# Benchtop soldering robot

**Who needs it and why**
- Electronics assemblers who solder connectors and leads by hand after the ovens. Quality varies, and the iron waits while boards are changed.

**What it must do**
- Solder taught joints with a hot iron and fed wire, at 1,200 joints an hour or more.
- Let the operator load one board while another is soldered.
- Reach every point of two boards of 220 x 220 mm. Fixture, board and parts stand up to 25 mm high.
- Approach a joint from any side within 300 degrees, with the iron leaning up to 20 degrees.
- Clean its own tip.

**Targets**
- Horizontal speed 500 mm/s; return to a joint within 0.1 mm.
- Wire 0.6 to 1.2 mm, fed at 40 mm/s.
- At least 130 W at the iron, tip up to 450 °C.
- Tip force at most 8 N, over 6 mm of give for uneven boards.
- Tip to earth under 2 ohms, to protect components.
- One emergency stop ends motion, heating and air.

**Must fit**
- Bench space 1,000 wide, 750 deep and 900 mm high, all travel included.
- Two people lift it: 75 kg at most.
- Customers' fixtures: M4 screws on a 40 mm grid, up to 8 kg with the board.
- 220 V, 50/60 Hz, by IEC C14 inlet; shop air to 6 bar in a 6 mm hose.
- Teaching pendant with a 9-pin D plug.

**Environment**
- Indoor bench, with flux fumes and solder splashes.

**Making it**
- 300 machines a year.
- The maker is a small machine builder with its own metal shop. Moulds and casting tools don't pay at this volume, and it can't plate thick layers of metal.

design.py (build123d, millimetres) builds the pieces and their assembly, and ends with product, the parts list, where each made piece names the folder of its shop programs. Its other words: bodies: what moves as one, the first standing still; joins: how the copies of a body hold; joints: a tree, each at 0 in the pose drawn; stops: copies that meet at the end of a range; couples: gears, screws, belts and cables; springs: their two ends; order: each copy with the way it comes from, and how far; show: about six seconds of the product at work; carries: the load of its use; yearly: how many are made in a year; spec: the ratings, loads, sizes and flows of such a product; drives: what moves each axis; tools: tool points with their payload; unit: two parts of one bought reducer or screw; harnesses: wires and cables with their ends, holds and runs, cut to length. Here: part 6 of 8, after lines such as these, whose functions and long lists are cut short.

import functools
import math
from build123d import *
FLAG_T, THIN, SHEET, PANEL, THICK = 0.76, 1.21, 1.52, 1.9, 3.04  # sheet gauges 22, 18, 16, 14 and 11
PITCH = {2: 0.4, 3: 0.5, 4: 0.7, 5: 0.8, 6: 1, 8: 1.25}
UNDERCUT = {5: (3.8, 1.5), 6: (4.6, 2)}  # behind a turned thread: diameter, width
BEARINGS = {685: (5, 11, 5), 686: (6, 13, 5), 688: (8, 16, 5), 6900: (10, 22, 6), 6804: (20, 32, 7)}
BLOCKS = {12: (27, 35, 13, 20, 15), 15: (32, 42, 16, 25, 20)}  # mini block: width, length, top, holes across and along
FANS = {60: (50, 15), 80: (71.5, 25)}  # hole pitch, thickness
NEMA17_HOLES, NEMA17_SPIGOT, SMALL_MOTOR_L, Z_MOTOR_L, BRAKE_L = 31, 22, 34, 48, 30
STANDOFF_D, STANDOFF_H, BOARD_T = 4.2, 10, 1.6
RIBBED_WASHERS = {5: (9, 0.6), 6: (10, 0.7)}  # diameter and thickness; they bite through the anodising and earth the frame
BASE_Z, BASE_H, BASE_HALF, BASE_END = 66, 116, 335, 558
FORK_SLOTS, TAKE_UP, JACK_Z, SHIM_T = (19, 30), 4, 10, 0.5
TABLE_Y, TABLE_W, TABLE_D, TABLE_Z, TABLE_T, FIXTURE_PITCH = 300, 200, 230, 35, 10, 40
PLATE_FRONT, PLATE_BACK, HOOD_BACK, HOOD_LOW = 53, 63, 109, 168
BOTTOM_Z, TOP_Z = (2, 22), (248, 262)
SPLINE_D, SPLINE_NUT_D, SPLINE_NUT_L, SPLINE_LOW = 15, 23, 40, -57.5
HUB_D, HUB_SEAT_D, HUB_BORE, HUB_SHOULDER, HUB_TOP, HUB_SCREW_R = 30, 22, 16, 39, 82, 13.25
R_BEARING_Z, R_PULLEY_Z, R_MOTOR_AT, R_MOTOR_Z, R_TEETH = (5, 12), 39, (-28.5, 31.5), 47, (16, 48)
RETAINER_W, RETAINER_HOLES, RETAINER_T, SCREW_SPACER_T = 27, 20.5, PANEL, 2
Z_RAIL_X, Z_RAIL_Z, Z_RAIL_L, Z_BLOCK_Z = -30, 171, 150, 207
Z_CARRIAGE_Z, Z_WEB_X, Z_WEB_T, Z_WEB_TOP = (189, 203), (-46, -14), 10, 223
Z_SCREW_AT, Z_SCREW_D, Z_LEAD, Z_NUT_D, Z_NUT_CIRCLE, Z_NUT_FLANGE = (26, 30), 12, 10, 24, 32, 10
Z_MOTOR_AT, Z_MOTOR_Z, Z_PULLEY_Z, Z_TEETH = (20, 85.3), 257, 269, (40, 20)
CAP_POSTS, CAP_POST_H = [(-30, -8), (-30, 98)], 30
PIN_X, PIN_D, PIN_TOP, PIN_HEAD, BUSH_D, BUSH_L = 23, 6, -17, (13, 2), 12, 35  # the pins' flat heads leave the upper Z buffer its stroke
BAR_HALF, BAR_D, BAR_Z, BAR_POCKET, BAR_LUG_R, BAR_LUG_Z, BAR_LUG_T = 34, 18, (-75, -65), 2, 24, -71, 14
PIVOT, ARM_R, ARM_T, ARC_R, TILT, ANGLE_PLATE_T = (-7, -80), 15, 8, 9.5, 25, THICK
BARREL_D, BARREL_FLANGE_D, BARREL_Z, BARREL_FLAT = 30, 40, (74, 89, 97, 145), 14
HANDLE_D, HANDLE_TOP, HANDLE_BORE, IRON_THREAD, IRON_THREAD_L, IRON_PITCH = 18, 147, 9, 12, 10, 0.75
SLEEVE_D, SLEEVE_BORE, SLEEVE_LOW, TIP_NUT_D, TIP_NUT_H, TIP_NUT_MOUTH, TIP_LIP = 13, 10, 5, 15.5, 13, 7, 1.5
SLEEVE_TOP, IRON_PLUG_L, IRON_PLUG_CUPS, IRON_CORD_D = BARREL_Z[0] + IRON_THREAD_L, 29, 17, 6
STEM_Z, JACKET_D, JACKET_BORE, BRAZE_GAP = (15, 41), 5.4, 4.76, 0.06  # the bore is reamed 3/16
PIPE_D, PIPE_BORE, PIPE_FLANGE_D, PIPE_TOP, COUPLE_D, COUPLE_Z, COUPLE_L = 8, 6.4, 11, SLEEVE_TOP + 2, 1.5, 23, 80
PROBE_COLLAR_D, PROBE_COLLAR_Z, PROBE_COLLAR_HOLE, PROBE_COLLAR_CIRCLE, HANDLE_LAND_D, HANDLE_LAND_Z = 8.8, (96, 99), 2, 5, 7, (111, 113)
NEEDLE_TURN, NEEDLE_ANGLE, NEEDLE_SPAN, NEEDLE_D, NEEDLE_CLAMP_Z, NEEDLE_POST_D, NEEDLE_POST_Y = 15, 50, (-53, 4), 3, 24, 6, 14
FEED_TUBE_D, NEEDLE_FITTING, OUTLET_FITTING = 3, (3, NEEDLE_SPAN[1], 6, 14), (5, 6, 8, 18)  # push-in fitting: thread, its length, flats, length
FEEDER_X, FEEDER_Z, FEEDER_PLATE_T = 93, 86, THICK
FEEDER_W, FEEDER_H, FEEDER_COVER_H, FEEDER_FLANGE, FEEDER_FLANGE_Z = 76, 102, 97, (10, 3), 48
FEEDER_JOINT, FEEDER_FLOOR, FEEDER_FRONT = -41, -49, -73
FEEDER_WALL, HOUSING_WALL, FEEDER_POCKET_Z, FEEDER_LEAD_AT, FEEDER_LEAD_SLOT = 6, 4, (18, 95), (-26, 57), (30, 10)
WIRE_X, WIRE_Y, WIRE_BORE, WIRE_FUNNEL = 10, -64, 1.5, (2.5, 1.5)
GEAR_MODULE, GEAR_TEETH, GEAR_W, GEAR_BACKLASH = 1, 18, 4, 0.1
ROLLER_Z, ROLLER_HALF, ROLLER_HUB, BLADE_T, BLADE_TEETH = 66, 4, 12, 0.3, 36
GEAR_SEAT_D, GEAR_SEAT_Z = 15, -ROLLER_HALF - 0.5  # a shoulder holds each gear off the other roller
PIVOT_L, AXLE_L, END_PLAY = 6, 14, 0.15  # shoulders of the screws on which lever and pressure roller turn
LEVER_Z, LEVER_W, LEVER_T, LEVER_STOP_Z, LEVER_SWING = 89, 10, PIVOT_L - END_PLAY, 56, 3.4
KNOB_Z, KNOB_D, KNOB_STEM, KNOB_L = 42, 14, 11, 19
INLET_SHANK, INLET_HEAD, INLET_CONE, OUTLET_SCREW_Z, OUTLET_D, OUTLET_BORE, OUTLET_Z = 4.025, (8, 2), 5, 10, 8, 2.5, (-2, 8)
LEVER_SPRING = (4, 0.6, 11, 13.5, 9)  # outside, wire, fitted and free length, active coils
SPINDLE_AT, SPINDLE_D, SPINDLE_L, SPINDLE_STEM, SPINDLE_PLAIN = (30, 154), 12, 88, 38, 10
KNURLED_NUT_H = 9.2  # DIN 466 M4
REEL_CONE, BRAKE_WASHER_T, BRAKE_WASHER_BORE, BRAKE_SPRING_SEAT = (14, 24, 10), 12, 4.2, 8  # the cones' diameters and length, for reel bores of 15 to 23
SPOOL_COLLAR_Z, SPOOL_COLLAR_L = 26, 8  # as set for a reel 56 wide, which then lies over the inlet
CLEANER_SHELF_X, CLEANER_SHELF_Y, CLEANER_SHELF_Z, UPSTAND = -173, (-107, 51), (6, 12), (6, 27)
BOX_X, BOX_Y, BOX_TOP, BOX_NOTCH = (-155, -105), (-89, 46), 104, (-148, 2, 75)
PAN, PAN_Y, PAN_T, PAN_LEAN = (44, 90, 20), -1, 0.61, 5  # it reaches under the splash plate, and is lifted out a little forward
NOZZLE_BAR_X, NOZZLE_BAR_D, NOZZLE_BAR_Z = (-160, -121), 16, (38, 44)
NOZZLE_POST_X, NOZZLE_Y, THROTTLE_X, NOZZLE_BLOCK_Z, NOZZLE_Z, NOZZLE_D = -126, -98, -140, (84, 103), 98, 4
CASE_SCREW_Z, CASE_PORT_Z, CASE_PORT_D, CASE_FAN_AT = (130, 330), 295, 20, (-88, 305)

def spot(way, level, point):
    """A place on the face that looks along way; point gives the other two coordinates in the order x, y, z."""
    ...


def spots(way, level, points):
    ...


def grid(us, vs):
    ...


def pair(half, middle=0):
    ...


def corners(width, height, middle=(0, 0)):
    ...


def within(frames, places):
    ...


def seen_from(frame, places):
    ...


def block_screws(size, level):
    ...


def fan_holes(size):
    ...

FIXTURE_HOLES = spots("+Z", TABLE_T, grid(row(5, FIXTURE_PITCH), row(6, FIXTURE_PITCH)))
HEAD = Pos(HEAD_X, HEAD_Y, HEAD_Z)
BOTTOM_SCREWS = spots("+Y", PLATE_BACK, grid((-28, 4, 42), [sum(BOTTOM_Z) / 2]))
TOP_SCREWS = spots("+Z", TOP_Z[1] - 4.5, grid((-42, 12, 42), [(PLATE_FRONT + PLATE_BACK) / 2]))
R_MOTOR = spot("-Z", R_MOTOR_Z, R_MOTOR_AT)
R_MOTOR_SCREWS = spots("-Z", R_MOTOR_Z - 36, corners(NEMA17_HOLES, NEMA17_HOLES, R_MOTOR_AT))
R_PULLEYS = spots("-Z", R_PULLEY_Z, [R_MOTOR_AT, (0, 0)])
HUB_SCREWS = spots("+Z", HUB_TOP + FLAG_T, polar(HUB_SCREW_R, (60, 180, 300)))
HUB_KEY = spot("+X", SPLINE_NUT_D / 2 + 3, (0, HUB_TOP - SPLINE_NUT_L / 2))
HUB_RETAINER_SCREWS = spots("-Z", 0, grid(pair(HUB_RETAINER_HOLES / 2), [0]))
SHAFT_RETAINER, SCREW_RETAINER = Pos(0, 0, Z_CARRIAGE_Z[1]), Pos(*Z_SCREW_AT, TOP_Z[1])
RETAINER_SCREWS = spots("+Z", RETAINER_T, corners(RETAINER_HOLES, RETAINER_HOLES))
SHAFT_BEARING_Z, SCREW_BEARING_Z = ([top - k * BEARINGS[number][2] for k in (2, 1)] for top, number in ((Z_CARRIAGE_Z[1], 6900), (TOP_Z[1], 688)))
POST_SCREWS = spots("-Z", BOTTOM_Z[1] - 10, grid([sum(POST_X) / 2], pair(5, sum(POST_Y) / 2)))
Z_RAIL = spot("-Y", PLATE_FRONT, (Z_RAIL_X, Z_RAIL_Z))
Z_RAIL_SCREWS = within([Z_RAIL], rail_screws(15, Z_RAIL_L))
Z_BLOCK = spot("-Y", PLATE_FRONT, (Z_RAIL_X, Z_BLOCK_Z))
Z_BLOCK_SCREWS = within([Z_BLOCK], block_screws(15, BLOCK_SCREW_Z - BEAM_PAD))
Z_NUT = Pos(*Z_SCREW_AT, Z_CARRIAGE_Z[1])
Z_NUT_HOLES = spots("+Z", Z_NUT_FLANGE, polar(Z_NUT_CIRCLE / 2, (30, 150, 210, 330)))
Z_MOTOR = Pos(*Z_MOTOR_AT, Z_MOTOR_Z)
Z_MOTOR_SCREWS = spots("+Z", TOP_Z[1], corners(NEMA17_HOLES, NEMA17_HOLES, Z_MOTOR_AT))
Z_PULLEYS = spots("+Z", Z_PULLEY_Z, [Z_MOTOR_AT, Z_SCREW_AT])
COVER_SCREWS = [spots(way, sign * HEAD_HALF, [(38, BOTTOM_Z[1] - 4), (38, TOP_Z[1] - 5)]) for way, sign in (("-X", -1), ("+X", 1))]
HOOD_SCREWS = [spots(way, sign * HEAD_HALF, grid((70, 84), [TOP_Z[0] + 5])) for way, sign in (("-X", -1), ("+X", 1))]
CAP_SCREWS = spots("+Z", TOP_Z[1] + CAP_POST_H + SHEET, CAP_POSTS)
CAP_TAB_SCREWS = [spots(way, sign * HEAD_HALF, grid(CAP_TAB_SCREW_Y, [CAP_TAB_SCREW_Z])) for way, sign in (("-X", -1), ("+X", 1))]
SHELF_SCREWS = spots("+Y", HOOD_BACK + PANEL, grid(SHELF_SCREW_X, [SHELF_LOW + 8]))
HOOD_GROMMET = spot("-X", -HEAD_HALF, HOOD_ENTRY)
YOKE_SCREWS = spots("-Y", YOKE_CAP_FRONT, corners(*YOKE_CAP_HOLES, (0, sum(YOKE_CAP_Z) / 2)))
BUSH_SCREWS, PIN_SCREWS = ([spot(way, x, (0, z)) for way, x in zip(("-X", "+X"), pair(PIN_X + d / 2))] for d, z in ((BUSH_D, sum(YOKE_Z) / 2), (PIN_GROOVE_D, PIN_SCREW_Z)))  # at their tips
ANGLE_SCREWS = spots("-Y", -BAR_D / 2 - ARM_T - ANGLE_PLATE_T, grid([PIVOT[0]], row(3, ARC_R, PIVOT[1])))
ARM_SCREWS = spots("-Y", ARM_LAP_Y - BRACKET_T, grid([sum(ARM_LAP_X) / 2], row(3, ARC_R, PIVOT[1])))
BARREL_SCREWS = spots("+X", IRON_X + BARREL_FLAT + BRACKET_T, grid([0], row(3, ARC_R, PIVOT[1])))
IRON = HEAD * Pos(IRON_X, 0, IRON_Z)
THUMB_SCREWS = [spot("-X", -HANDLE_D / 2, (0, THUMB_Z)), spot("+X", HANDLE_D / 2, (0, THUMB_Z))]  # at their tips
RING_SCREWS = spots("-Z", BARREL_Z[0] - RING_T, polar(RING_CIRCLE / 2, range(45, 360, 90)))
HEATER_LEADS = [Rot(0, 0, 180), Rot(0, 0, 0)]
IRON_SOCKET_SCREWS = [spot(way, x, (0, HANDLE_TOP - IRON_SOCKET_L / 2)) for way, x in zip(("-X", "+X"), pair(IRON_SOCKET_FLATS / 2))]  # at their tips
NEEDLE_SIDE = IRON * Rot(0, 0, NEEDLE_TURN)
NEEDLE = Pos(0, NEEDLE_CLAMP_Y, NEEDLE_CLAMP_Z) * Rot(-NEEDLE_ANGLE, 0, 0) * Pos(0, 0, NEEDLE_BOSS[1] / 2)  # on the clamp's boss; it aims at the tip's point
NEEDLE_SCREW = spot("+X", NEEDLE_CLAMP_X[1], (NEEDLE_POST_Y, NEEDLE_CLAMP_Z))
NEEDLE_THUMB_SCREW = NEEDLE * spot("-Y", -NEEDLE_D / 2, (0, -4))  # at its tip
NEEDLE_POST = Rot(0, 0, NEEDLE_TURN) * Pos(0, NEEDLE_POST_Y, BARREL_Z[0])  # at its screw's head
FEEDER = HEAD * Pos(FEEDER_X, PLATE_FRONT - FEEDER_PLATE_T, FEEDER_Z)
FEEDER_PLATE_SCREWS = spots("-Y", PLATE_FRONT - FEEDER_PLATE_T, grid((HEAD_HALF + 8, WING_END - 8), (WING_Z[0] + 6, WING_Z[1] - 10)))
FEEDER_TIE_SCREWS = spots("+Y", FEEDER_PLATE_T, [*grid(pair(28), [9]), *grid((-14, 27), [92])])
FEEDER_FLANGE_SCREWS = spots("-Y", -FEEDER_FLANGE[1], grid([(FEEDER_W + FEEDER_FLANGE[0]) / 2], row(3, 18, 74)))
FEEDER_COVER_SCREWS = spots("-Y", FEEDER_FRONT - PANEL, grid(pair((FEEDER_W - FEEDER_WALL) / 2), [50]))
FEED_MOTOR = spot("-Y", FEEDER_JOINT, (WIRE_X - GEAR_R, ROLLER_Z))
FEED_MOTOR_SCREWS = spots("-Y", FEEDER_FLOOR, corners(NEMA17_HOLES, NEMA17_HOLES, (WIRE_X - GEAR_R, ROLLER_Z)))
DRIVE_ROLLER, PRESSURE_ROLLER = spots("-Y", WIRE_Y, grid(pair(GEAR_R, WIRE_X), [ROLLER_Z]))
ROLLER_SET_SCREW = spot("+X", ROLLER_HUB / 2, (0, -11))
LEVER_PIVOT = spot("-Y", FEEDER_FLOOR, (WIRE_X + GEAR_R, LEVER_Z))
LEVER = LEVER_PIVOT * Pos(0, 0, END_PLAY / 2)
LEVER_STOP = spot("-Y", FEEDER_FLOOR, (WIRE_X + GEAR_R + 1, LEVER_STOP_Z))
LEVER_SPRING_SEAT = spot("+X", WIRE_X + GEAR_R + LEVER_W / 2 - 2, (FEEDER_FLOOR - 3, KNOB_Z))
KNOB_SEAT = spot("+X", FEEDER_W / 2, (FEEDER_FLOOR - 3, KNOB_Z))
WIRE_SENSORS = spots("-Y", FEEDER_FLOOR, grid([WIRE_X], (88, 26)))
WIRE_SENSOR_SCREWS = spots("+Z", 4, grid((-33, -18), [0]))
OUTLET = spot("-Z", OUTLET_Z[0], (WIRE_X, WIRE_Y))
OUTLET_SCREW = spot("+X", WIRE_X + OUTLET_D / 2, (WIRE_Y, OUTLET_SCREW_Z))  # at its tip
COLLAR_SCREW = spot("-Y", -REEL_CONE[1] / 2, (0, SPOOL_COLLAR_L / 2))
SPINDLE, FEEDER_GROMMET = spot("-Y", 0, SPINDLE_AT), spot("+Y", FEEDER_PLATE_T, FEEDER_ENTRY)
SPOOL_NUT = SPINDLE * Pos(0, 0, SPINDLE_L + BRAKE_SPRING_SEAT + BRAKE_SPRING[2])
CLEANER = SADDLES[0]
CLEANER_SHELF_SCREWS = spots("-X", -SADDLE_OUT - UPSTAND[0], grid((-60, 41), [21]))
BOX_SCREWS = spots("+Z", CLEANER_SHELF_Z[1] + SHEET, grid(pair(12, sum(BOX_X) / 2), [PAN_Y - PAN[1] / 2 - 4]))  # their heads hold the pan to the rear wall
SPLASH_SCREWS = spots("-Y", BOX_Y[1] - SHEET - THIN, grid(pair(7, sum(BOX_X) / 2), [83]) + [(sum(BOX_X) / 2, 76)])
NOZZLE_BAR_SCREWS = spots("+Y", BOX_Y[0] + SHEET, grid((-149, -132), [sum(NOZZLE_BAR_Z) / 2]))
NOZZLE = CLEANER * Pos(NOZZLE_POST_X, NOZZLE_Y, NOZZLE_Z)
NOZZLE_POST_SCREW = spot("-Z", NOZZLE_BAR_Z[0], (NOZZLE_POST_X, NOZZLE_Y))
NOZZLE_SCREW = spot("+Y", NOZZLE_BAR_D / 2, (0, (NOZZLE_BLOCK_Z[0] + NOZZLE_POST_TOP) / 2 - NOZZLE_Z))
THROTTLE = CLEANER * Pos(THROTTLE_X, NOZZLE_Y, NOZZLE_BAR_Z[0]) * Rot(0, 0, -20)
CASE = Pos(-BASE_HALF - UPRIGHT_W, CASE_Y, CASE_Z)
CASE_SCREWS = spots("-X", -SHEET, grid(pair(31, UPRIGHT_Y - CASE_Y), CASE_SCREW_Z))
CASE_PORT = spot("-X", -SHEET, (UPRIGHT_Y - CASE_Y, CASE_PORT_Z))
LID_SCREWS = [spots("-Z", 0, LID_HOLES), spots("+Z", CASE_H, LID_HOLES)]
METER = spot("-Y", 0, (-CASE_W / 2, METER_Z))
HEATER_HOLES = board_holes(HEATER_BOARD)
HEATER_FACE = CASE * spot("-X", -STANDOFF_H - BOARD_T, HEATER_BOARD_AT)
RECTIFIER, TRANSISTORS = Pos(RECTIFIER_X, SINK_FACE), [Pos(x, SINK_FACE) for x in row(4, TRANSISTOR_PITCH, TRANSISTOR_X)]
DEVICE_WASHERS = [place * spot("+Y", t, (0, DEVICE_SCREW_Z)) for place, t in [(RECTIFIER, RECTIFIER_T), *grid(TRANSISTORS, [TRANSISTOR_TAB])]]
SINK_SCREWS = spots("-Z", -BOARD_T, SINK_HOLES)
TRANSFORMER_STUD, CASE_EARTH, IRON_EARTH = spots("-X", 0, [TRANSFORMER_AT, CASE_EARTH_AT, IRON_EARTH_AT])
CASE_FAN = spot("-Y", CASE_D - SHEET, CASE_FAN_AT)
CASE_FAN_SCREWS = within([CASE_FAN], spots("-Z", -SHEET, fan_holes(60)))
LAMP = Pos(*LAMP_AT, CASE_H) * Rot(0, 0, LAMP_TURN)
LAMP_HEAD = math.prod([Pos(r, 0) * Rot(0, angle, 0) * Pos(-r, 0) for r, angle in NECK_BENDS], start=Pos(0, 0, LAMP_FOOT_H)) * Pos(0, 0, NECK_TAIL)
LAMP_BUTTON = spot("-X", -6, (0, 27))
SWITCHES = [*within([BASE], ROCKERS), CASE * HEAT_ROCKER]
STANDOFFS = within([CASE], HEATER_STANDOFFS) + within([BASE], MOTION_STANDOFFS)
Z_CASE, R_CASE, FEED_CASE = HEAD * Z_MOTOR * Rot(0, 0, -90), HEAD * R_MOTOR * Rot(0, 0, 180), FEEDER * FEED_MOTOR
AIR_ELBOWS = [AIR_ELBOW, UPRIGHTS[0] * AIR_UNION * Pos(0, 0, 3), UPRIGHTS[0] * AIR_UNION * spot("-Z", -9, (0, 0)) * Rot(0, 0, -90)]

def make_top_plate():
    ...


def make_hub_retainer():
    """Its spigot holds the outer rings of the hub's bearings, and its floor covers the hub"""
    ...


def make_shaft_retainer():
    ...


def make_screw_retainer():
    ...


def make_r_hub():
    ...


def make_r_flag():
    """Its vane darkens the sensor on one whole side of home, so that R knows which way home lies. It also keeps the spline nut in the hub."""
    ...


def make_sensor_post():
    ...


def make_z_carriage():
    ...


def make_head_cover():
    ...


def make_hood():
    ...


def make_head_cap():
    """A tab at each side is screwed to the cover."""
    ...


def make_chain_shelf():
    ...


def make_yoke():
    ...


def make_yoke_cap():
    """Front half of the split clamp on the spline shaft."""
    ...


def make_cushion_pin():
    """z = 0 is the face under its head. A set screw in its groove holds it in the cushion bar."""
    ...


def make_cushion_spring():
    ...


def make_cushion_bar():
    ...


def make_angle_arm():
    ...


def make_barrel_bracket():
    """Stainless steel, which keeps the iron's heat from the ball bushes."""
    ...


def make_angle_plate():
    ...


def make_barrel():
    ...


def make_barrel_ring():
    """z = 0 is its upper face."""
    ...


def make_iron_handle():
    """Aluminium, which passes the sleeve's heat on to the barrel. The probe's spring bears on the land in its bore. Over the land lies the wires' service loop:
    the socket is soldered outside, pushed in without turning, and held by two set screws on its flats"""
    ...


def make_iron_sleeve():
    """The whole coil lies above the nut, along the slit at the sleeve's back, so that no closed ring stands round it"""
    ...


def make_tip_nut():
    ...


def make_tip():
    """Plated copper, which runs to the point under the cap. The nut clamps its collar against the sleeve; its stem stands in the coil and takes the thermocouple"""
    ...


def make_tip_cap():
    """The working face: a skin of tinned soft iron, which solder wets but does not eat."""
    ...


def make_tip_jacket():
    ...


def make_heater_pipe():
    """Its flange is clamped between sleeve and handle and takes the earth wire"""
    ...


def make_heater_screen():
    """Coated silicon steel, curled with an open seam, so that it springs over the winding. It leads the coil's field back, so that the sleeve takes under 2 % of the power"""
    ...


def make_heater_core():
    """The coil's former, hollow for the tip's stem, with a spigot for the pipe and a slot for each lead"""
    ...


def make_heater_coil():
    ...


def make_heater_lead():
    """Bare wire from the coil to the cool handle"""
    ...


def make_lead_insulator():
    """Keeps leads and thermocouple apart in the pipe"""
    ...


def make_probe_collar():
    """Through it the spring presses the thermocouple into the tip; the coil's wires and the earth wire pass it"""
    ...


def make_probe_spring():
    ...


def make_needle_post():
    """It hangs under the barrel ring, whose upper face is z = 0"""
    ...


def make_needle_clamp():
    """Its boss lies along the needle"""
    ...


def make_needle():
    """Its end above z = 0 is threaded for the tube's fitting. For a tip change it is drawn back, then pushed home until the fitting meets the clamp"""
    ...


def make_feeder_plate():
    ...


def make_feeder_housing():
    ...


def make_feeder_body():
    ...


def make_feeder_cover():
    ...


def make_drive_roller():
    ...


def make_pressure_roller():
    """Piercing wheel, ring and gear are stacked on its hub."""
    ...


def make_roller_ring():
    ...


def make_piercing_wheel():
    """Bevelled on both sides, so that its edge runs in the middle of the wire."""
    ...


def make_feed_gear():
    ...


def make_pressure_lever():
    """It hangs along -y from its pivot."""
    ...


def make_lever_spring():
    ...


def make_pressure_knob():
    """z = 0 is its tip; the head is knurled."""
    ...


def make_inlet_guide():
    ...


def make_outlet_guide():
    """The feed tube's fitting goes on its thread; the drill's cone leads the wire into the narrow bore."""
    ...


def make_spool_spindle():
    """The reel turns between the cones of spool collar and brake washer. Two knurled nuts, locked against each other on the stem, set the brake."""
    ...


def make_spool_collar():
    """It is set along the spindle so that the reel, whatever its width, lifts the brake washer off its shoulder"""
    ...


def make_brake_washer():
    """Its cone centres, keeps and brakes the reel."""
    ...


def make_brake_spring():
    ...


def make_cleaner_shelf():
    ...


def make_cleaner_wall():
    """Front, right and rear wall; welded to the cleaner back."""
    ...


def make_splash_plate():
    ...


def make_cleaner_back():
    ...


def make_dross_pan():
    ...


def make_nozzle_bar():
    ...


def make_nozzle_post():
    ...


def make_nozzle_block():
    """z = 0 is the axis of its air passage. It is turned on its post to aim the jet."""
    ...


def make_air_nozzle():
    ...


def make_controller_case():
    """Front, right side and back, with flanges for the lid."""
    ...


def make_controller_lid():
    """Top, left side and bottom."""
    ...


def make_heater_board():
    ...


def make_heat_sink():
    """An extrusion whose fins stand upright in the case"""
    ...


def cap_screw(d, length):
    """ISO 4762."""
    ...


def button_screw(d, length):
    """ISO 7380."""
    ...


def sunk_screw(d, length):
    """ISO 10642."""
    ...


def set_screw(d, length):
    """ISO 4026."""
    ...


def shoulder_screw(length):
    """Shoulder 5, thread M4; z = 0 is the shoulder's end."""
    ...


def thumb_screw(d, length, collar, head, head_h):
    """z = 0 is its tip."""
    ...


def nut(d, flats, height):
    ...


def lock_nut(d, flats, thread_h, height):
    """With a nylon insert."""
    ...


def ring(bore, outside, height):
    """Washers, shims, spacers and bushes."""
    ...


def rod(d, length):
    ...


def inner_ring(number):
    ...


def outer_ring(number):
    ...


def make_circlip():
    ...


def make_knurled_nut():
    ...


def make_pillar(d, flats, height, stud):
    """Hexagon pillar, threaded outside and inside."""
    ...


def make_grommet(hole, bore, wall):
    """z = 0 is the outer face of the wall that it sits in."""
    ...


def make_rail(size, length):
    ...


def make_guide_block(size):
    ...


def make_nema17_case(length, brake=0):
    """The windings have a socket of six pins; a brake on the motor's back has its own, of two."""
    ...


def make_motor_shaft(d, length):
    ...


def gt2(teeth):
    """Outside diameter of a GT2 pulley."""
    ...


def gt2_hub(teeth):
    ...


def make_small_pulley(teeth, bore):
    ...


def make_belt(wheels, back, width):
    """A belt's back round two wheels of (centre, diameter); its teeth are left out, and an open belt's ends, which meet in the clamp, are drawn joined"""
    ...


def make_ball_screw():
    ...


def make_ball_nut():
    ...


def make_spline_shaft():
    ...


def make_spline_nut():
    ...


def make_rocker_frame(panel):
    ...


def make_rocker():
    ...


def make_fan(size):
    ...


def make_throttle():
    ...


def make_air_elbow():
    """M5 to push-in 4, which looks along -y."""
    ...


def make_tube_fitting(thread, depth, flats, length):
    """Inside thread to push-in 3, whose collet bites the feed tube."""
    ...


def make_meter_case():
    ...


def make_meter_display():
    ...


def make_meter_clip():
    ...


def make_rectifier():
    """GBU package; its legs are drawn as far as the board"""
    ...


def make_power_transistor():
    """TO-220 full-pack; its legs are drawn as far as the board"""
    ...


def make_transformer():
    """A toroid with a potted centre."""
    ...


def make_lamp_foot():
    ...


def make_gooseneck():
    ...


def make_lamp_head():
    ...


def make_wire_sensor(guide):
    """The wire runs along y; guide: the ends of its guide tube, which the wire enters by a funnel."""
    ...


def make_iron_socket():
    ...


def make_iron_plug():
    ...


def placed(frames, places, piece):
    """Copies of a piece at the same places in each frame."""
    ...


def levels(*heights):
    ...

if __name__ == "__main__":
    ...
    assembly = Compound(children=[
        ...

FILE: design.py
        *placed([HEAD], BOTTOM_SCREWS, cap_screw(4, 20)),  # Bottom screw
        *placed([HEAD], levels(*R_BEARING_Z), inner_ring(6804)),  # Hub bearing inner
        *placed([HEAD], levels(*R_BEARING_Z), outer_ring(6804)),  # Hub bearing outer
        HEAD * make_r_hub(),  # R hub-1
        HEAD * Pos(0, 0, R_BEARING_Z[0] - 1.2) * make_circlip(),  # Hub circlip-1
        HEAD * make_hub_retainer(),  # Hub retainer-1
        *placed([HEAD], HUB_RETAINER_SCREWS, sunk_screw(3, 10)),  # Hub retainer screw
        HEAD * SHAFT_RETAINER * make_shaft_retainer(),  # Shaft retainer-1
        HEAD * SCREW_RETAINER * make_screw_retainer(),  # Screw retainer-1
        *placed(within([HEAD], [SHAFT_RETAINER, SCREW_RETAINER]), RETAINER_SCREWS, button_screw(3, 10)),  # Retainer screw
        HEAD * Pos(0, 0, HUB_TOP - SPLINE_NUT_L) * make_spline_nut(),  # Spline nut-1
        HEAD * HUB_KEY * set_screw(3, 5),  # Hub key screw-1
        HEAD * Pos(0, 0, HUB_TOP) * make_r_flag(),  # R flag-1
        *placed([HEAD], HUB_SCREWS, cap_screw(2, 5)),  # R flag screw
        R_CASE * make_nema17_case(SMALL_MOTOR_L),  # R motor-1
        HEAD * R_MOTOR * make_motor_shaft(5, 24),  # R motor shaft-1
        *placed([HEAD], spots("+Z", BOTTOM_Z[1], corners(NEMA17_HOLES, NEMA17_HOLES, R_MOTOR_AT)), ring(3.2, 6, R_MOTOR_Z - BOTTOM_Z[1])),  # R spacer
        *placed([HEAD], R_MOTOR_SCREWS, cap_screw(3, 40)),  # R motor screw
        HEAD * R_PULLEYS[0] * make_small_pulley(R_TEETH[0], 5),  # R motor pulley-1
        HEAD * R_PULLEYS[1] * make_small_pulley(R_TEETH[1], HUB_SEAT_D),  # R hub pulley-1
        HEAD * Pos(0, 0, R_PULLEY_Z - 14.5) * make_belt([(R_MOTOR_AT, gt2(R_TEETH[0])), ((0, 0), gt2(R_TEETH[1]))], 0.63, 6),  # R belt-1
        HEAD * make_sensor_post(),  # Sensor post-1
        *placed([HEAD], POST_SCREWS, cap_screw(3, 16)),  # Post screw
        HEAD * Z_RAIL * make_rail(15, Z_RAIL_L),  # Z rail-1
        *placed([HEAD], Z_RAIL_SCREWS, cap_screw(3, 12)),  # Z rail screw
        HEAD * Z_BLOCK * make_guide_block(15),  # Z block-1
        *placed([HEAD], Z_BLOCK_SCREWS, cap_screw(3, 8)),  # Z block screw
        HEAD * make_z_carriage(),  # Z carriage-1
        *placed([HEAD], levels(*SHAFT_BEARING_Z), inner_ring(6900)),  # Shaft bearing inner
        *placed([HEAD], levels(*SHAFT_BEARING_Z), outer_ring(6900)),  # Shaft bearing outer
        HEAD * make_spline_shaft(),  # Spline shaft-1
        HEAD * Pos(0, 0, Z_CARRIAGE_Z[1]) * ring(10.05, 13.5, SHIM_T),  # Shaft shim-1
        HEAD * Pos(0, 0, Z_CARRIAGE_Z[1] + SHIM_T) * nut(10, 16, 5),  # Shaft nut-1
        HEAD * Pos(*Z_SCREW_AT) * make_ball_screw(),  # Ball screw-1
        HEAD * Z_NUT * make_ball_nut(),  # Ball nut-1
        *placed([HEAD * Z_NUT], Z_NUT_HOLES, cap_screw(4, 20)),  # Ball nut screw
        HEAD * Pos(*Z_SCREW_AT, BOTTOM_Z[1] - BEARINGS[686][2]) * inner_ring(686),  # Tail bearing inner-1
        HEAD * Pos(*Z_SCREW_AT, BOTTOM_Z[1] - BEARINGS[686][2]) * outer_ring(686),  # Tail bearing outer-1
        HEAD * make_top_plate(),  # Top plate-1
        *placed([HEAD], TOP_SCREWS, cap_screw(4, 20)),  # Top screw
        *placed([HEAD * Pos(*Z_SCREW_AT)], levels(*SCREW_BEARING_Z), inner_ring(688)),  # Screw bearing inner
        *placed([HEAD * Pos(*Z_SCREW_AT)], levels(*SCREW_BEARING_Z), outer_ring(688)),  # Screw bearing outer
        HEAD * Pos(*Z_SCREW_AT, TOP_Z[1]) * ring(8.05, 10.5, SCREW_SPACER_T),  # Screw shim-1
        HEAD * Pos(*Z_SCREW_AT, TOP_Z[1] + SCREW_SPACER_T) * nut(8, 13, 4),  # Screw lock nut-1
        Z_CASE * make_nema17_case(Z_MOTOR_L, BRAKE_L),  # Z motor-1
        HEAD * Z_MOTOR * make_motor_shaft(5, 24),  # Z motor shaft-1
        *placed([HEAD], Z_MOTOR_SCREWS, cap_screw(3, 8)),  # Z motor screw
        HEAD * Z_PULLEYS[0] * make_small_pulley(Z_TEETH[0], 5),  # Z motor pulley-1
        HEAD * Z_PULLEYS[1] * make_small_pulley(Z_TEETH[1], 6),  # Z screw pulley-1
        *placed([HEAD], [pulley * spot("+X", seat + 4, (0, 3.5)) for pulley, seat in zip(R_PULLEYS + Z_PULLEYS, (2, HUB_SEAT_D / 2, 2, 2.5))], set_screw(3, 4)),  # Pulley screw
        HEAD * Pos(0, 0, Z_PULLEY_Z + 8.5) * make_belt([(Z_MOTOR_AT, gt2(Z_TEETH[0])), (Z_SCREW_AT, gt2(Z_TEETH[1]))], 0.63, 6),  # Z belt-1
        HEAD * make_head_cover(),  # Head cover-1
        *placed([HEAD], COVER_SCREWS[0] + COVER_SCREWS[1], button_screw(3, 6)),  # Head cover screw
        HEAD * make_hood(),  # Hood-1
        *placed([HEAD], HOOD_SCREWS[0] + HOOD_SCREWS[1], button_screw(3, 6)),  # Hood screw
        *placed([HEAD * HOOD_GROMMET, CASE * CASE_PORT], levels(0), make_grommet(CASE_PORT_D, 16, SHEET)),  # Large grommet
        *placed([HEAD], spots("+Z", TOP_Z[1], CAP_POSTS), make_pillar(3, 5.5, CAP_POST_H, 6)),  # Cap pillar
        HEAD * make_head_cap(),  # Head cap-1
        *placed([HEAD], CAP_TAB_SCREWS[0] + CAP_TAB_SCREWS[1], button_screw(3, 6)),  # Cap tab screw
        *placed([HEAD], CAP_SCREWS, button_screw(3, 6)),  # Head cap screw
        HEAD * make_chain_shelf(),  # Chain shelf-1
        *placed([HEAD], SHELF_SCREWS, button_screw(3, 5)),  # Shelf screw

        HEAD * make_yoke(),  # Yoke-1
        HEAD * make_yoke_cap(),  # Yoke cap-1
        *placed([HEAD], YOKE_SCREWS, cap_screw(3, 16)),  # Yoke screw
        *placed([HEAD], spots("+Z", PIN_TOP - BUSH_L, grid(pair(PIN_X), [0])), ring(PIN_D + 0.02, BUSH_D, BUSH_L)),  # Ball bush
        *placed([HEAD], spots("+Z", PIN_TOP, grid(pair(PIN_X), [0])), make_cushion_pin()),  # Cushion pin
        *placed([HEAD], spots("+Z", BAR_Z[1] - BAR_POCKET, grid(pair(PIN_X), [0])), make_cushion_spring()),  # Cushion spring
        HEAD * make_cushion_bar(),  # Cushion bar-1
        *placed(within([HEAD], BUSH_SCREWS), levels(12), button_screw(4, 12)),  # Bush screw
        HEAD * PIN_SCREWS[0] * Pos(0, 0, 8) * set_screw(4, 8),  # Pin screw-1
        HEAD * PIN_SCREWS[1] * Pos(0, 0, 10) * button_screw(4, 10),  # Bar screw-1
        HEAD * make_angle_arm(),  # Angle arm-1
        HEAD * spot("-Y", -BAR_D / 2 - ARM_T, PIVOT) * make_angle_plate(),  # Angle plate-1
        *placed([HEAD], ANGLE_SCREWS, cap_screw(3, 20)),  # Angle screw
        IRON * make_barrel(),  # Barrel-1
        HEAD * make_barrel_bracket(),  # Barrel bracket-1
        *placed([HEAD], BARREL_SCREWS, ring(3.2, 7, 0.5)),  # Barrel washer
        *placed(within([HEAD], BARREL_SCREWS), levels(0.5), cap_screw(3, 8)),  # Barrel screw
        *placed([HEAD], ARM_SCREWS, button_screw(3, 8)),  # Arm screw
        *placed([IRON], THUMB_SCREWS, thumb_screw(4, 13, 8, 14, 5)),  # Thumb screw
        IRON * Pos(0, 0, BARREL_Z[0]) * make_barrel_ring(),  # Barrel ring-1
        *placed([IRON], RING_SCREWS, cap_screw(3, 10)),  # Ring screw
        IRON * make_iron_handle(),  # Iron handle-1
        IRON * Pos(0, 0, HANDLE_TOP) * make_iron_socket(),  # Iron socket-1
        *placed(within([IRON], IRON_SOCKET_SCREWS), levels(3), set_screw(3, 3)),  # Iron socket screw
        IRON * Pos(0, 0, HANDLE_TOP) * make_iron_plug(),  # Iron plug-1
        IRON * make_iron_sleeve(),  # Iron sleeve-1
        IRON * make_tip_nut(),  # Tip nut-1
        IRON * make_tip(),  # Tip-1
        IRON * make_tip_cap(),  # Tip cap-1
        IRON * Pos(0, 0, STEM_Z[0]) * make_tip_jacket(),  # Tip jacket-1
        IRON * make_heater_pipe(),  # Heater pipe-1
        IRON * make_heater_screen(),  # Heater screen-1
        IRON * make_heater_core(),  # Heater core-1
        IRON * make_heater_coil(),  # Heater coil-1
        *placed([IRON], HEATER_LEADS, make_heater_lead()),  # Heater lead
        IRON * make_lead_insulator(),  # Lead insulator-1
        IRON * Pos(0, 0, COUPLE_Z) * rod(COUPLE_D, COUPLE_L),  # Thermocouple-1
        IRON * make_probe_collar(),  # Probe collar-1
        IRON * Pos(0, 0, PROBE_COLLAR_Z[1]) * make_probe_spring(),  # Probe spring-1
        IRON * NEEDLE_POST * make_needle_post(),  # Needle post-1
        IRON * NEEDLE_POST * sunk_screw(3, 10),  # Needle post screw-1
        NEEDLE_SIDE * make_needle_clamp(),  # Needle clamp-1
        NEEDLE_SIDE * NEEDLE_SCREW * set_screw(3, 3),  # Needle screw-1
        NEEDLE_SIDE * NEEDLE_THUMB_SCREW * thumb_screw(3, 6, 5, 12, 2.5),  # Needle thumb screw-1
        NEEDLE_SIDE * NEEDLE * make_needle(),  # Needle-1
        NEEDLE_SIDE * NEEDLE * make_tube_fitting(*NEEDLE_FITTING),  # Needle fitting-1

        FEEDER * make_feeder_plate(),  # Feeder plate-1
        *placed([HEAD], FEEDER_PLATE_SCREWS, button_screw(3, 10)),  # Feeder plate screw
        FEEDER * FEEDER_GROMMET * make_grommet(10, 7, FEEDER_PLATE_T),  # Small grommet-1
        FEEDER * make_feeder_housing(),  # Feeder housing-1
        *placed([FEEDER], FEEDER_FLANGE_SCREWS, cap_screw(4, 12)),  # Feeder flange screw
        FEEDER * make_feeder_body(),  # Feeder body-1
        *placed([FEEDER], FEEDER_TIE_SCREWS, cap_screw(4, 50)),  # Feeder tie screw
        FEEDER * Pos(0, FEEDER_FRONT) * make_feeder_cover(),  # Feeder cover-1
        *placed([FEEDER], FEEDER_COVER_SCREWS, button_screw(3, 6)),  # Feeder cover screw
        FEED_CASE * make_nema17_case(SMALL_MOTOR_L),  # Feed motor-1
        FEEDER * FEED_MOTOR * make_motor_shaft(5, 24),  # Feed motor shaft-1
        *placed([FEEDER], FEED_MOTOR_SCREWS, sunk_screw(3, 12)),  # Feed motor screw
        FEEDER * DRIVE_ROLLER * make_drive_roller(),  # Drive roller-1
        FEEDER * DRIVE_ROLLER * ROLLER_SET_SCREW * set_screw(3, 4),  # Roller screw-1
        *placed(within([FEEDER], [DRIVE_ROLLER, PRESSURE_ROLLER * Rot(0, 0, 180 / GEAR_TEETH)]), levels(GEAR_SEAT_Z - GEAR_W), make_feed_gear()),  # Feed gear
        FEEDER * PRESSURE_ROLLER * make_pressure_roller(),  # Pressure roller-1
        FEEDER * PRESSURE_ROLLER * make_piercing_wheel(),  # Piercing wheel-1
        FEEDER * PRESSURE_ROLLER * make_roller_ring(),  # Roller ring-1
        FEEDER * PRESSURE_ROLLER * Pos(0, 0, -8) * ring(5, 8, 12),  # Roller bush-1
        FEEDER * LEVER * Pos(0, ROLLER_Z - LEVER_Z, LEVER_T) * shoulder_screw(AXLE_L),  # Roller axle-1
        FEEDER * LEVER * make_pressure_lever(),  # Pressure lever-1
        FEEDER * LEVER_PIVOT * shoulder_screw(PIVOT_L),  # Lever pivot-1
        FEEDER * LEVER_STOP * Pos(0, 0, -6.5) * rod(3, 12),  # Lever stop-1
        FEEDER * LEVER_SPRING_SEAT * make_lever_spring(),  # Lever spring-1
        FEEDER * LEVER_SPRING_SEAT * Pos(0, 0, LEVER_SPRING[2]) * make_pressure_knob(),  # Pressure knob-1
        FEEDER * KNOB_SEAT * nut(5, 8, 2.5),  # Knob lock nut-1
        FEEDER * WIRE_SENSORS[0] * make_wire_sensor((-16, 7)),  # Run-out sensor-1
        FEEDER * WIRE_SENSORS[1] * make_wire_sensor((-8, 34)),  # Jam sensor-1
        *placed(within([FEEDER], WIRE_SENSORS), WIRE_SENSOR_SCREWS, cap_screw(3, 10)),  # Wire sensor screw
        FEEDER * Pos(WIRE_X, WIRE_Y, FEEDER_H) * make_inlet_guide(),  # Inlet guide-1
        FEEDER * Pos(WIRE_X, WIRE_Y) * make_outlet_guide(),  # Outlet guide-1
        FEEDER * OUTLET * make_tube_fitting(*OUTLET_FITTING),  # Outlet fitting-1
        FEEDER * OUTLET_SCREW * thumb_screw(4, 25, 3, 20, 12),  # Outlet screw-1
        FEEDER * SPINDLE * make_spool_spindle(),  # Spool spindle-1

        FEEDER * SPINDLE * Pos(0, 0, SPOOL_COLLAR_Z) * make_spool_collar(),  # Spool collar-1
        FEEDER * SPINDLE * Pos(0, 0, SPOOL_COLLAR_Z) * COLLAR_SCREW * set_screw(4, 6),  # Collar screw-1
        FEEDER * SPINDLE * Pos(0, 0, SPINDLE_L) * make_brake_washer(),  # Brake washer-1
        FEEDER * SPINDLE * Pos(0, 0, SPINDLE_L + BRAKE_SPRING_SEAT) * make_brake_spring(),  # Brake spring-1
        FEEDER * SPOOL_NUT * make_knurled_nut(),  # Spool nut-1
        FEEDER * SPOOL_NUT * Pos(0, 0, KNURLED_NUT_H) * make_knurled_nut(),  # Spool lock nut-1

        CLEANER * make_cleaner_shelf(),  # Cleaner shelf-1
        *placed([CLEANER], CLEANER_SHELF_SCREWS, cap_screw(4, 16)),  # Cleaner shelf screw
        CLEANER * make_cleaner_back(),  # Cleaner back-1
        CLEANER * make_cleaner_wall(),  # Cleaner wall-1
        CLEANER * make_splash_plate(),  # Splash plate-1
        *placed([CLEANER], SPLASH_SCREWS, button_screw(3, 5)),  # Splash screw
        *placed([CLEANER], BOX_SCREWS, cap_screw(4, 8)),  # Cleaner screw
        CLEANER * Pos(sum(BOX_X) / 2, PAN_Y, CLEANER_SHELF_Z[1] + SHEET) * make_dross_pan(),  # Dross pan-1
        CLEANER * make_nozzle_bar(),  # Nozzle bar-1
        *placed([CLEANER], NOZZLE_BAR_SCREWS, button_screw(3, 6)),  # Nozzle bar screw
        THROTTLE * make_throttle(),  # Throttle-1
        CLEANER * Pos(NOZZLE_POST_X, NOZZLE_Y, NOZZLE_BAR_Z[1]) * make_nozzle_post(),  # Nozzle post-1
        CLEANER * NOZZLE_POST_SCREW * cap_screw(4, 12),  # Nozzle post screw-1
        NOZZLE * make_nozzle_block(),  # Nozzle block-1
        NOZZLE * NOZZLE_SCREW * set_screw(3, 4),  # Nozzle screw-1
        NOZZLE * make_air_nozzle(),  # Air nozzle-1
        *placed(AIR_ELBOWS, levels(0), make_air_elbow()),  # Air elbow

        CASE * make_controller_case(),  # Controller case-1
        *placed([CASE], CASE_SCREWS, button_screw(4, 6)),  # Case screw
        CASE * make_controller_lid(),  # Controller lid-1
        *placed([CASE], LID_SCREWS[0] + LID_SCREWS[1], button_screw(3, 5)),  # Lid screw
        CASE * CASE_FAN * make_fan(60),  # Controller fan-1
        *placed([CASE], CASE_FAN_SCREWS, button_screw(4, 25)),  # Controller fan screw
        *placed([CASE * CASE_FAN], spots("+Z", FANS[60][1], fan_holes(60)), lock_nut(4, 7, 3.2, 5)),  # Controller fan nut
        CASE * METER * make_meter_case(),  # Meter-1
        CASE * METER * make_meter_display(),  # Meter display-1
        CASE * METER * make_meter_clip(),  # Meter clip-1
        SWITCHES[2] * make_rocker_frame(SHEET),  # Heater switch-1
        SWITCHES[2] * make_rocker(),  # Heater rocker-1
        CASE * TRANSFORMER_STUD * rod(6, 40),  # Transformer stud-1
        CASE * TRANSFORMER_STUD * Pos(0, 0, SHEET) * make_transformer(),  # Transformer-1
        CASE * TRANSFORMER_STUD * Pos(0, 0, SHEET + 24) * ring(6.4, 12, 1.6),  # Transformer washer-1
        CASE * TRANSFORMER_STUD * Pos(0, 0, SHEET + 25.6) * lock_nut(6, 10, 5.2, 7),  # Transformer nut-1
        HEATER_FACE * Pos(0, 0, -BOARD_T) * make_heater_board(),  # Heater board-1
        HEATER_FACE * make_heat_sink(),  # Heat sink-1
        *placed([HEATER_FACE], SINK_SCREWS, cap_screw(3, 8)),  # Sink screw
        HEATER_FACE * RECTIFIER * make_rectifier(),  # Rectifier-1
        *placed([HEATER_FACE], TRANSISTORS, make_power_transistor()),  # Power transistor
        *placed([HEATER_FACE], DEVICE_WASHERS, ring(3.2, 7, 0.5)),  # Device washer
        *placed(within([HEATER_FACE], DEVICE_WASHERS), levels(0.5), cap_screw(3, 10)),  # Device screw
        CASE * LAMP * make_lamp_foot(),  # Lamp foot-1
        CASE * LAMP * make_gooseneck(),  # Gooseneck-1
        CASE * LAMP * LAMP_HEAD * make_lamp_head(),  # Lamp head-1
        CASE * LAMP * LAMP_HEAD * LAMP_BUTTON * rod(13, 7),  # Lamp button-1
        CASE * LAMP * Pos(0, 0, -SHEET - 4) * nut(8, 13, 4),  # Lamp nut-1
    ])


# ---- The product
UP, DOWN, FRONT, BACK, LEFT, RIGHT = [0, 0, 1], [0, 0, -1], [0, -1, 0], [0, 1, 0], [-1, 0, 0], [1, 0, 0]
EXTRUDED, MILLED, ALUMINIUM_SHEET, STEEL_SHEET = "aluminium 6063-T6", "aluminium 6061-T6", "aluminium 5052-H32", "steel DC01"
SILVER, GOLD, BRIGHT, BLACKENED = "#d0d2d6 anodised aluminium", "#d8b23c anodised aluminium", "stainless steel", "blackened steel"
LIGHT_GREY, MID_GREY, BLACK = "#d0d3d6 paint", "#9296a0 paint", "#1e1e20 paint"


def point(place, *offset):
    return [round(v, 3) for v in (place * Pos(*offset or (0, 0, 0))).position]


def way(place, along=UP):
    return [round(v, 6) for v in (place * Pos(*along)).position - place.position]


def some(name, count, module=0):
    """Names of a piece's copies in one module; count is a number or the list of their places."""
    count = count if isinstance(count, int) else len(count)
    return [f"{name}-{module * count + k + 1}" for k in range(count)]


def ones(*names, module=0):
    return [f"{name}-{module + 1}" for name in names]


def motion_copies(name):
    """Standoffs and screws of the motion board; the heater board's come first."""
    return some(name, STANDOFFS)[len(HEATER_HOLES):]


def made(material, finish, *names, **words):
    return {name: {"folder": name.lower().replace(" ", "_"), "material": material, "finish": finish, **words} for name in names}


def standard(size, *names, finish=BRIGHT):
    return {name: {"bought": size, "finish": finish} for name in names}


def bought(title, *parts):
    """A bought unit; parts are (name, material, finish, grams) and their threads."""
    return {name: {"bought": title, "material": material, "finish": finish, "grams": grams, "threads": list(threads)} for name, material, finish, grams, *threads in parts}


def male(d, start, end, pitch=None):
    return {"male": True, "d": d, "pitch": pitch or PITCH[d], "from": [0, 0, start], "to": [0, 0, end]}


def bonding(name, d, length, finish, grams):
    return bought(f"cap screw M{d} x {length} with a captive ribbed washer", (name, "steel", finish, grams, male(d, RIBBED_WASHERS[d][1] - length, 0)))


def female(d, start, end, pitch=None, at=(0, 0)):
    return {"male": False, "d": d, "pitch": pitch or PITCH[d], "from": [*at, start], "to": [*at, end]}


def tapped(places, d, depth):
    return [{"male": False, "d": d, "pitch": PITCH[d], "from": point(place), "to": point(place, 0, 0, -depth)} for place in places]


def guide(axis, size, length, rail_grams, block_grams):
    return bought(f"linear guide, mini rail {size} x {length} with blocks", (f"{axis} rail", "steel", "steel", rail_grams),
                  (f"{axis} block", "steel", "steel", block_grams, *tapped(block_screws(size, BLOCKS[size][2]), 3, 4)))


def small_motor(name, rating, grams):
    return bought(f"stepper motor NEMA 17, 24 V, {rating}", (name, "steel", BLACK, grams, *tapped(spots("+Z", 0, corners(NEMA17_HOLES, NEMA17_HOLES)), 3, 5.5)),
                  (f"{name} shaft", "steel", "steel", 6.5))


def small_pulley(name, teeth, bore, grams):
    hub = gt2_hub(teeth)
    return bought(f"timing pulley GT2, {teeth} teeth, bore {bore}", (name, "aluminium", "aluminium", grams, *tapped([spot("+X", hub / 2, (0, 3.5))], 3, (hub - bore) / 2)))


def rocker_switch(name, colour):
    return bought(f"{name.lower()} rocker switch, lit, 2 pole, 250 V 16 A", (f"{name} switch", "PA6", "black plastic", 12), (f"{name} rocker", "PC", f"{colour} plastic", 2))


PIECES = {
    **made(EXTRUDED, SILVER, "Left side rail", "Right side rail", "Cross member", "Front rail", "Y bed", "Y cover", "Left upright", "Right upright", "Beam", "Beam strip"),
    **made(MILLED, SILVER, "Left cheek", "Right cheek", "Idler fork", "Belt clamp", "Tension lug", "Buffer block", "Saddle", "Y end plate", "X carriage",
           "Bottom block", "Hub retainer", "Top plate", "Z carriage", "Sensor post", "Needle clamp", "Feeder housing", "Pressure lever", "Spool collar", "Cleaner shelf", "Nozzle bar"),
    **made(MILLED, SILVER, "Outlet guide", threads=[male(5, OUTLET_Z[0] - OUTLET_FITTING[1], OUTLET_Z[0] - UNDERCUT[5][1])]),
    **made(MILLED, SILVER, "Table", threads=tapped(FIXTURE_HOLES, 4, TABLE_T)),
    **made(MILLED, SILVER, "Head plate", threads=tapped(seen_from(HEAD, [FEEDER * SPINDLE * Pos(0, 0, -FEEDER_PLATE_T)]), 6, PLATE_BACK - PLATE_FRONT)),
    **made(MILLED, SILVER, "Feeder body", threads=tapped([KNOB_SEAT], 5, FEEDER_WALL)),
    **made(MILLED, "#1e1e20 anodised aluminium", "Nozzle block"),
    **made(MILLED, GOLD, "Yoke", "Yoke cap", "Cushion bar", "Angle arm", "Barrel", "Barrel ring"),
    **made(ALUMINIUM_SHEET, SILVER, "Table skirt", "Upright cap", "Side cover", "Motor hatch", "Feeder plate", "Angle plate"),
    **made(ALUMINIUM_SHEET, BLACK, "Feeder cover"),
    **made("mild steel S235", "#b4b7ba paint", "Deck", "Deck hatch"),
    **made("galvanised steel DX51D", "zinc steel", "Floor", "Lacing bar"),
    **made(STEEL_SHEET, LIGHT_GREY, "Rear panel", "Controller case", "Controller lid"),
    **made(STEEL_SHEET, MID_GREY, "Head cover", "Hood", "Head cap", "Chain shelf"),
    **made(STEEL_SHEET, BLACK, "Cleaner back", "Cleaner wall", "Splash plate"),
    **made("stainless steel 304", BRIGHT, "Belt keeper", "Home flag", "Z flag", "R flag", "Shaft retainer", "Screw retainer", "Cable hatch", "Dross pan", "Air nozzle", "Heater pipe"),
    **made("stainless steel 304", BRIGHT, "Needle", threads=[male(NEEDLE_D, 0, NEEDLE_SPAN[1])]),
    **made("stainless steel 304", "steel", "Barrel bracket"),
    **made("stainless steel 303", BRIGHT, "R hub", "Needle post", "Nozzle post"),
    **made("stainless steel 303", BRIGHT, "Spool spindle", threads=[male(6, -12, -2), male(4, SPINDLE_L + SPINDLE_PLAIN, SPINDLE_L + SPINDLE_STEM)]),
    **made("stainless steel 303", BRIGHT, "Tip nut", threads=[female(IRON_THREAD, SLEEVE_LOW, TIP_NUT_H, IRON_PITCH)]),
    **made("stainless steel 430", BRIGHT, "Iron sleeve", threads=[male(IRON_THREAD, SLEEVE_LOW, TIP_NUT_H, IRON_PITCH), male(IRON_THREAD, BARREL_Z[0], SLEEVE_TOP, IRON_PITCH)]),
    **made(MILLED, SILVER, "Iron handle", threads=[female(IRON_THREAD, BARREL_Z[0], SLEEVE_TOP, IRON_PITCH)]),
    **made("copper", "chrome", "Tip"),
    **made("mild steel S235", "tinned steel", "Tip cap"),
    **made("stainless steel 430", BRIGHT, "Tip jacket"),
    **made("electrical steel M270-35A", "steel", "Heater screen"),
    **made("ceramic Al2O3", "white ceramic", "Heater core", "Lead insulator", "Probe collar"),
    **made("fine silver", "silver", "Heater lead"),
    **made("copper winding", "copper", "Heater coil"),
    **made("bearing steel 100Cr6", BLACKENED, "Cushion pin"),
    **made("tool steel O1", "steel", "Drive roller"),
    **made("stainless steel 303", BRIGHT, "Pressure roller", "Roller ring"),
    **made("spring steel", "steel", "Piercing wheel", "Cushion spring", "Probe spring", "Lever spring", "Brake spring"),
    **made("brass C360", "brass", "Feed gear", "Inlet guide"),
    **made("brass C360", "brass", "Pressure knob", threads=[male(5, 0, KNOB_STEM - UNDERCUT[5][1])]),
    **made("acetal (POM)", "white plastic", "Brake washer"),
    **made(EXTRUDED, "#1e1e20 anodised aluminium", "Heat sink"),
    **made("FR4", "green", "Motion board", "Heater board"),

    # Medium thread locker goes on buffers, spindle and every screw and nut that turns or travels, but for those of covers and settings.
    **standard("ISO4762 M2x5", "R flag screw"),
    **standard("ISO4762 M3x6", "Board screw", "Sensor screw"),
    **standard("ISO4762 M3x8", "Y rail screw", "Y block screw", "X block screw", "Z block screw", "Z motor screw", "Sink screw", "Barrel screw"),
    **standard("ISO4762 M3x10", "End cover screw", "X sensor screw", "Ring screw", "Wire sensor screw", "Device screw", finish=BLACKENED),
    **standard("ISO4762 M3x12", "X rail screw", "Z rail screw"),
    **standard("ISO4762 M3x16", "Post screw", "Yoke screw", finish=BLACKENED),
    **standard("ISO4762 M3x20", "Angle screw"),
    **standard("ISO4762 M3x40", "R motor screw"),
    **standard("ISO4762 M4x8", "Driver screw", "Cleaner screw", finish=BLACKENED),
    **standard("ISO4762 M4x10", "Motor screw"),
    **standard("ISO4762 M4x12", "Head screw", "Feeder flange screw", "Nozzle post screw", finish=BLACKENED),
    **standard("ISO4762 M4x14", "X jack screw", finish=BLACKENED),
    **standard("ISO4762 M4x16", "Cheek lug screw", "Buffer screw", "Cleaner shelf screw", finish=BLACKENED),
    **standard("ISO4762 M4x20", "Lug screw", "Y jack screw", "Bottom screw", "Top screw", "Ball nut screw"),
    **standard("ISO4762 M4x50", "Feeder tie screw"),
    **standard("ISO4762 M5x12", "Table screw"),
    **standard("ISO7380 M3x5", "Tie mount screw", "Shelf screw", "Splash screw", "Lid screw"),
    **standard("ISO7380 M3x6", "Flag screw", "Skirt screw", "Side cover screw", "Cable hatch screw", "Motor hatch screw", "Head cover screw", "Hood screw",
               "Head cap screw", "Cap tab screw", "Feeder cover screw", "Nozzle bar screw"),
    **standard("ISO7380 M3x8", "Arm screw"),
    **standard("ISO7380 M3x10", "Inlet screw", "Feeder plate screw", "Retainer screw"),
    **standard("ISO7380 M4x6", "Supply screw", "Fitting screw", "Regulator screw", "Chain screw", "Case screw"),
    **standard("ISO7380 M4x8", "Fork screw", "Bed screw", "Upright cap screw", "Strip screw", finish=BLACKENED),
    **standard("ISO7380 M4x10", "Floor screw", "Rear screw"),
    **standard("ISO7380 M4x10", "Bar screw", finish=BLACKENED),
    **standard("ISO7380 M4x12", "End bed screw", "Bush screw", finish=BLACKENED),
    **standard("ISO7380 M4x25", "Controller fan screw"),
    **standard("ISO7380 M4x35", "Fan screw"),
    **standard("ISO10642 M3x10", "Belt clamp screw", "Hub retainer screw", "Needle post screw"),
    **standard("ISO10642 M3x12", "Feed motor screw"),
    **standard("ISO10642 M4x12", "Deck screw", "Deck hatch screw"),
    **standard("ISO10642 M4x16", "Cheek screw"),
    **standard("ISO4026 M3x3", "Needle screw", "Iron socket screw"),
    **standard("ISO4026 M3x4", "Pulley screw", "Roller screw", "Nozzle screw"),
    **standard("ISO4026 M3x5", "Hub key screw"),
    **standard("ISO4026 M4x5", "Axis pulley screw"),
    **standard("ISO4026 M4x6", "Collar screw"),
    **standard("ISO4026 M4x8", "Pin screw", finish=BLACKENED),
    **standard("ISO4032 M4", "Earth nut"),
    **standard("ISO10511 M3", "Inlet nut"),
    **standard("ISO10511 M4", "Fan nut", "Controller fan nut"),
    **standard("ISO7040 M6", "Transformer nut"),
    **standard("CLINCH M3", "M3 clinch nut"),
    **standard("CLINCH M4", "M4 clinch nut"),
    **standard("ISO4035 M5", "Knob lock nut"),
    **standard("ISO4035 M8", "Foot nut"),
    **standard("ISO4035 M8x1", "Screw lock nut", "Lamp nut"),
    **standard("ISO4035 M10x1", "Shaft nut"),
    **standard("DIN466 M4", "Spool nut", "Spool lock nut"),
    **standard("ISO7089 M4", "Motor washer"),
    **standard("ISO7089 M3", "Device washer", "Barrel washer"),
    **standard("ISO7089 M6", "Transformer washer"),
    **standard("ISO7089 M8", "Foot washer"),
    **standard("ISO2338 5x24", "Idler pin"),
    **standard("ISO2338 4x16", "Dowel"),
    **standard("ISO2338 4x8", "Short dowel"),
    **standard("ISO2338 3x12", "Lever stop"),
    **standard("STANDOFF M3x10", "Standoff"),
    **standard("STUD M4x16", "Earth stud"),
    **standard("STUD M6x40", "Transformer stud"),
    **standard("BEARING 685", "Idler bearing inner", "Idler bearing outer"),
    **standard("BEARING 686", "Tail bearing inner", "Tail bearing outer"),
    **standard("BEARING 688", "Screw bearing inner", "Screw bearing outer"),
    **standard("BEARING 6900", "Shaft bearing inner", "Shaft bearing outer"),
    **standard("BEARING 6804", "Hub bearing inner", "Hub bearing outer"),

    **bought("levelling foot 50, M8 x 60", ("Foot pad", "PA6", "black plastic", 25), ("Foot stud", "steel", "zinc steel", 35, male(8, 29, BASE_Z + 20))),
    **bought("slot nut I6, M6", ("Slot nut", "steel", "zinc steel", 5, female(6, -4.3, 0))),
    **bought("shim ring 5 x 7 x 0.5", ("Idler shim", "steel", "steel", 0.07)),
    **bought("spacer 5 x 7 x 7", ("Idler spacer", "steel", "steel", 1)),
    **bought("spacer 3.2 x 6 x 3", ("X sensor spacer", "steel", "zinc steel", 0.5)),
    **bonding("Member screw", 6, 20, BLACKENED, 7),
    **bonding("Upright bolt", 6, 14, BLACKENED, 6),
    **bonding("Beam screw", 5, 20, BRIGHT, 4.5),
    **bought("shim ring 8 x 10.5 x 2", ("Screw shim", "steel", "steel", 0.56)),
    **bought("shim ring 10 x 13.5 x 0.5", ("Shaft shim", "steel", "steel", 0.3)),
    "Hub circlip": {"bought": "circlip DIN 471, 20 x 1.2", "material": "spring steel", "finish": BLACKENED, "grams": 1.3, "flexible": True},
    **bought("toothed lock washer DIN 6798 A, 4.3", ("Toothed washer", "steel", "zinc steel", 0.12)),
    **bought("rectangular cable bush 42 x 38", ("Port grommet", "rubber", "black rubber", 3)),
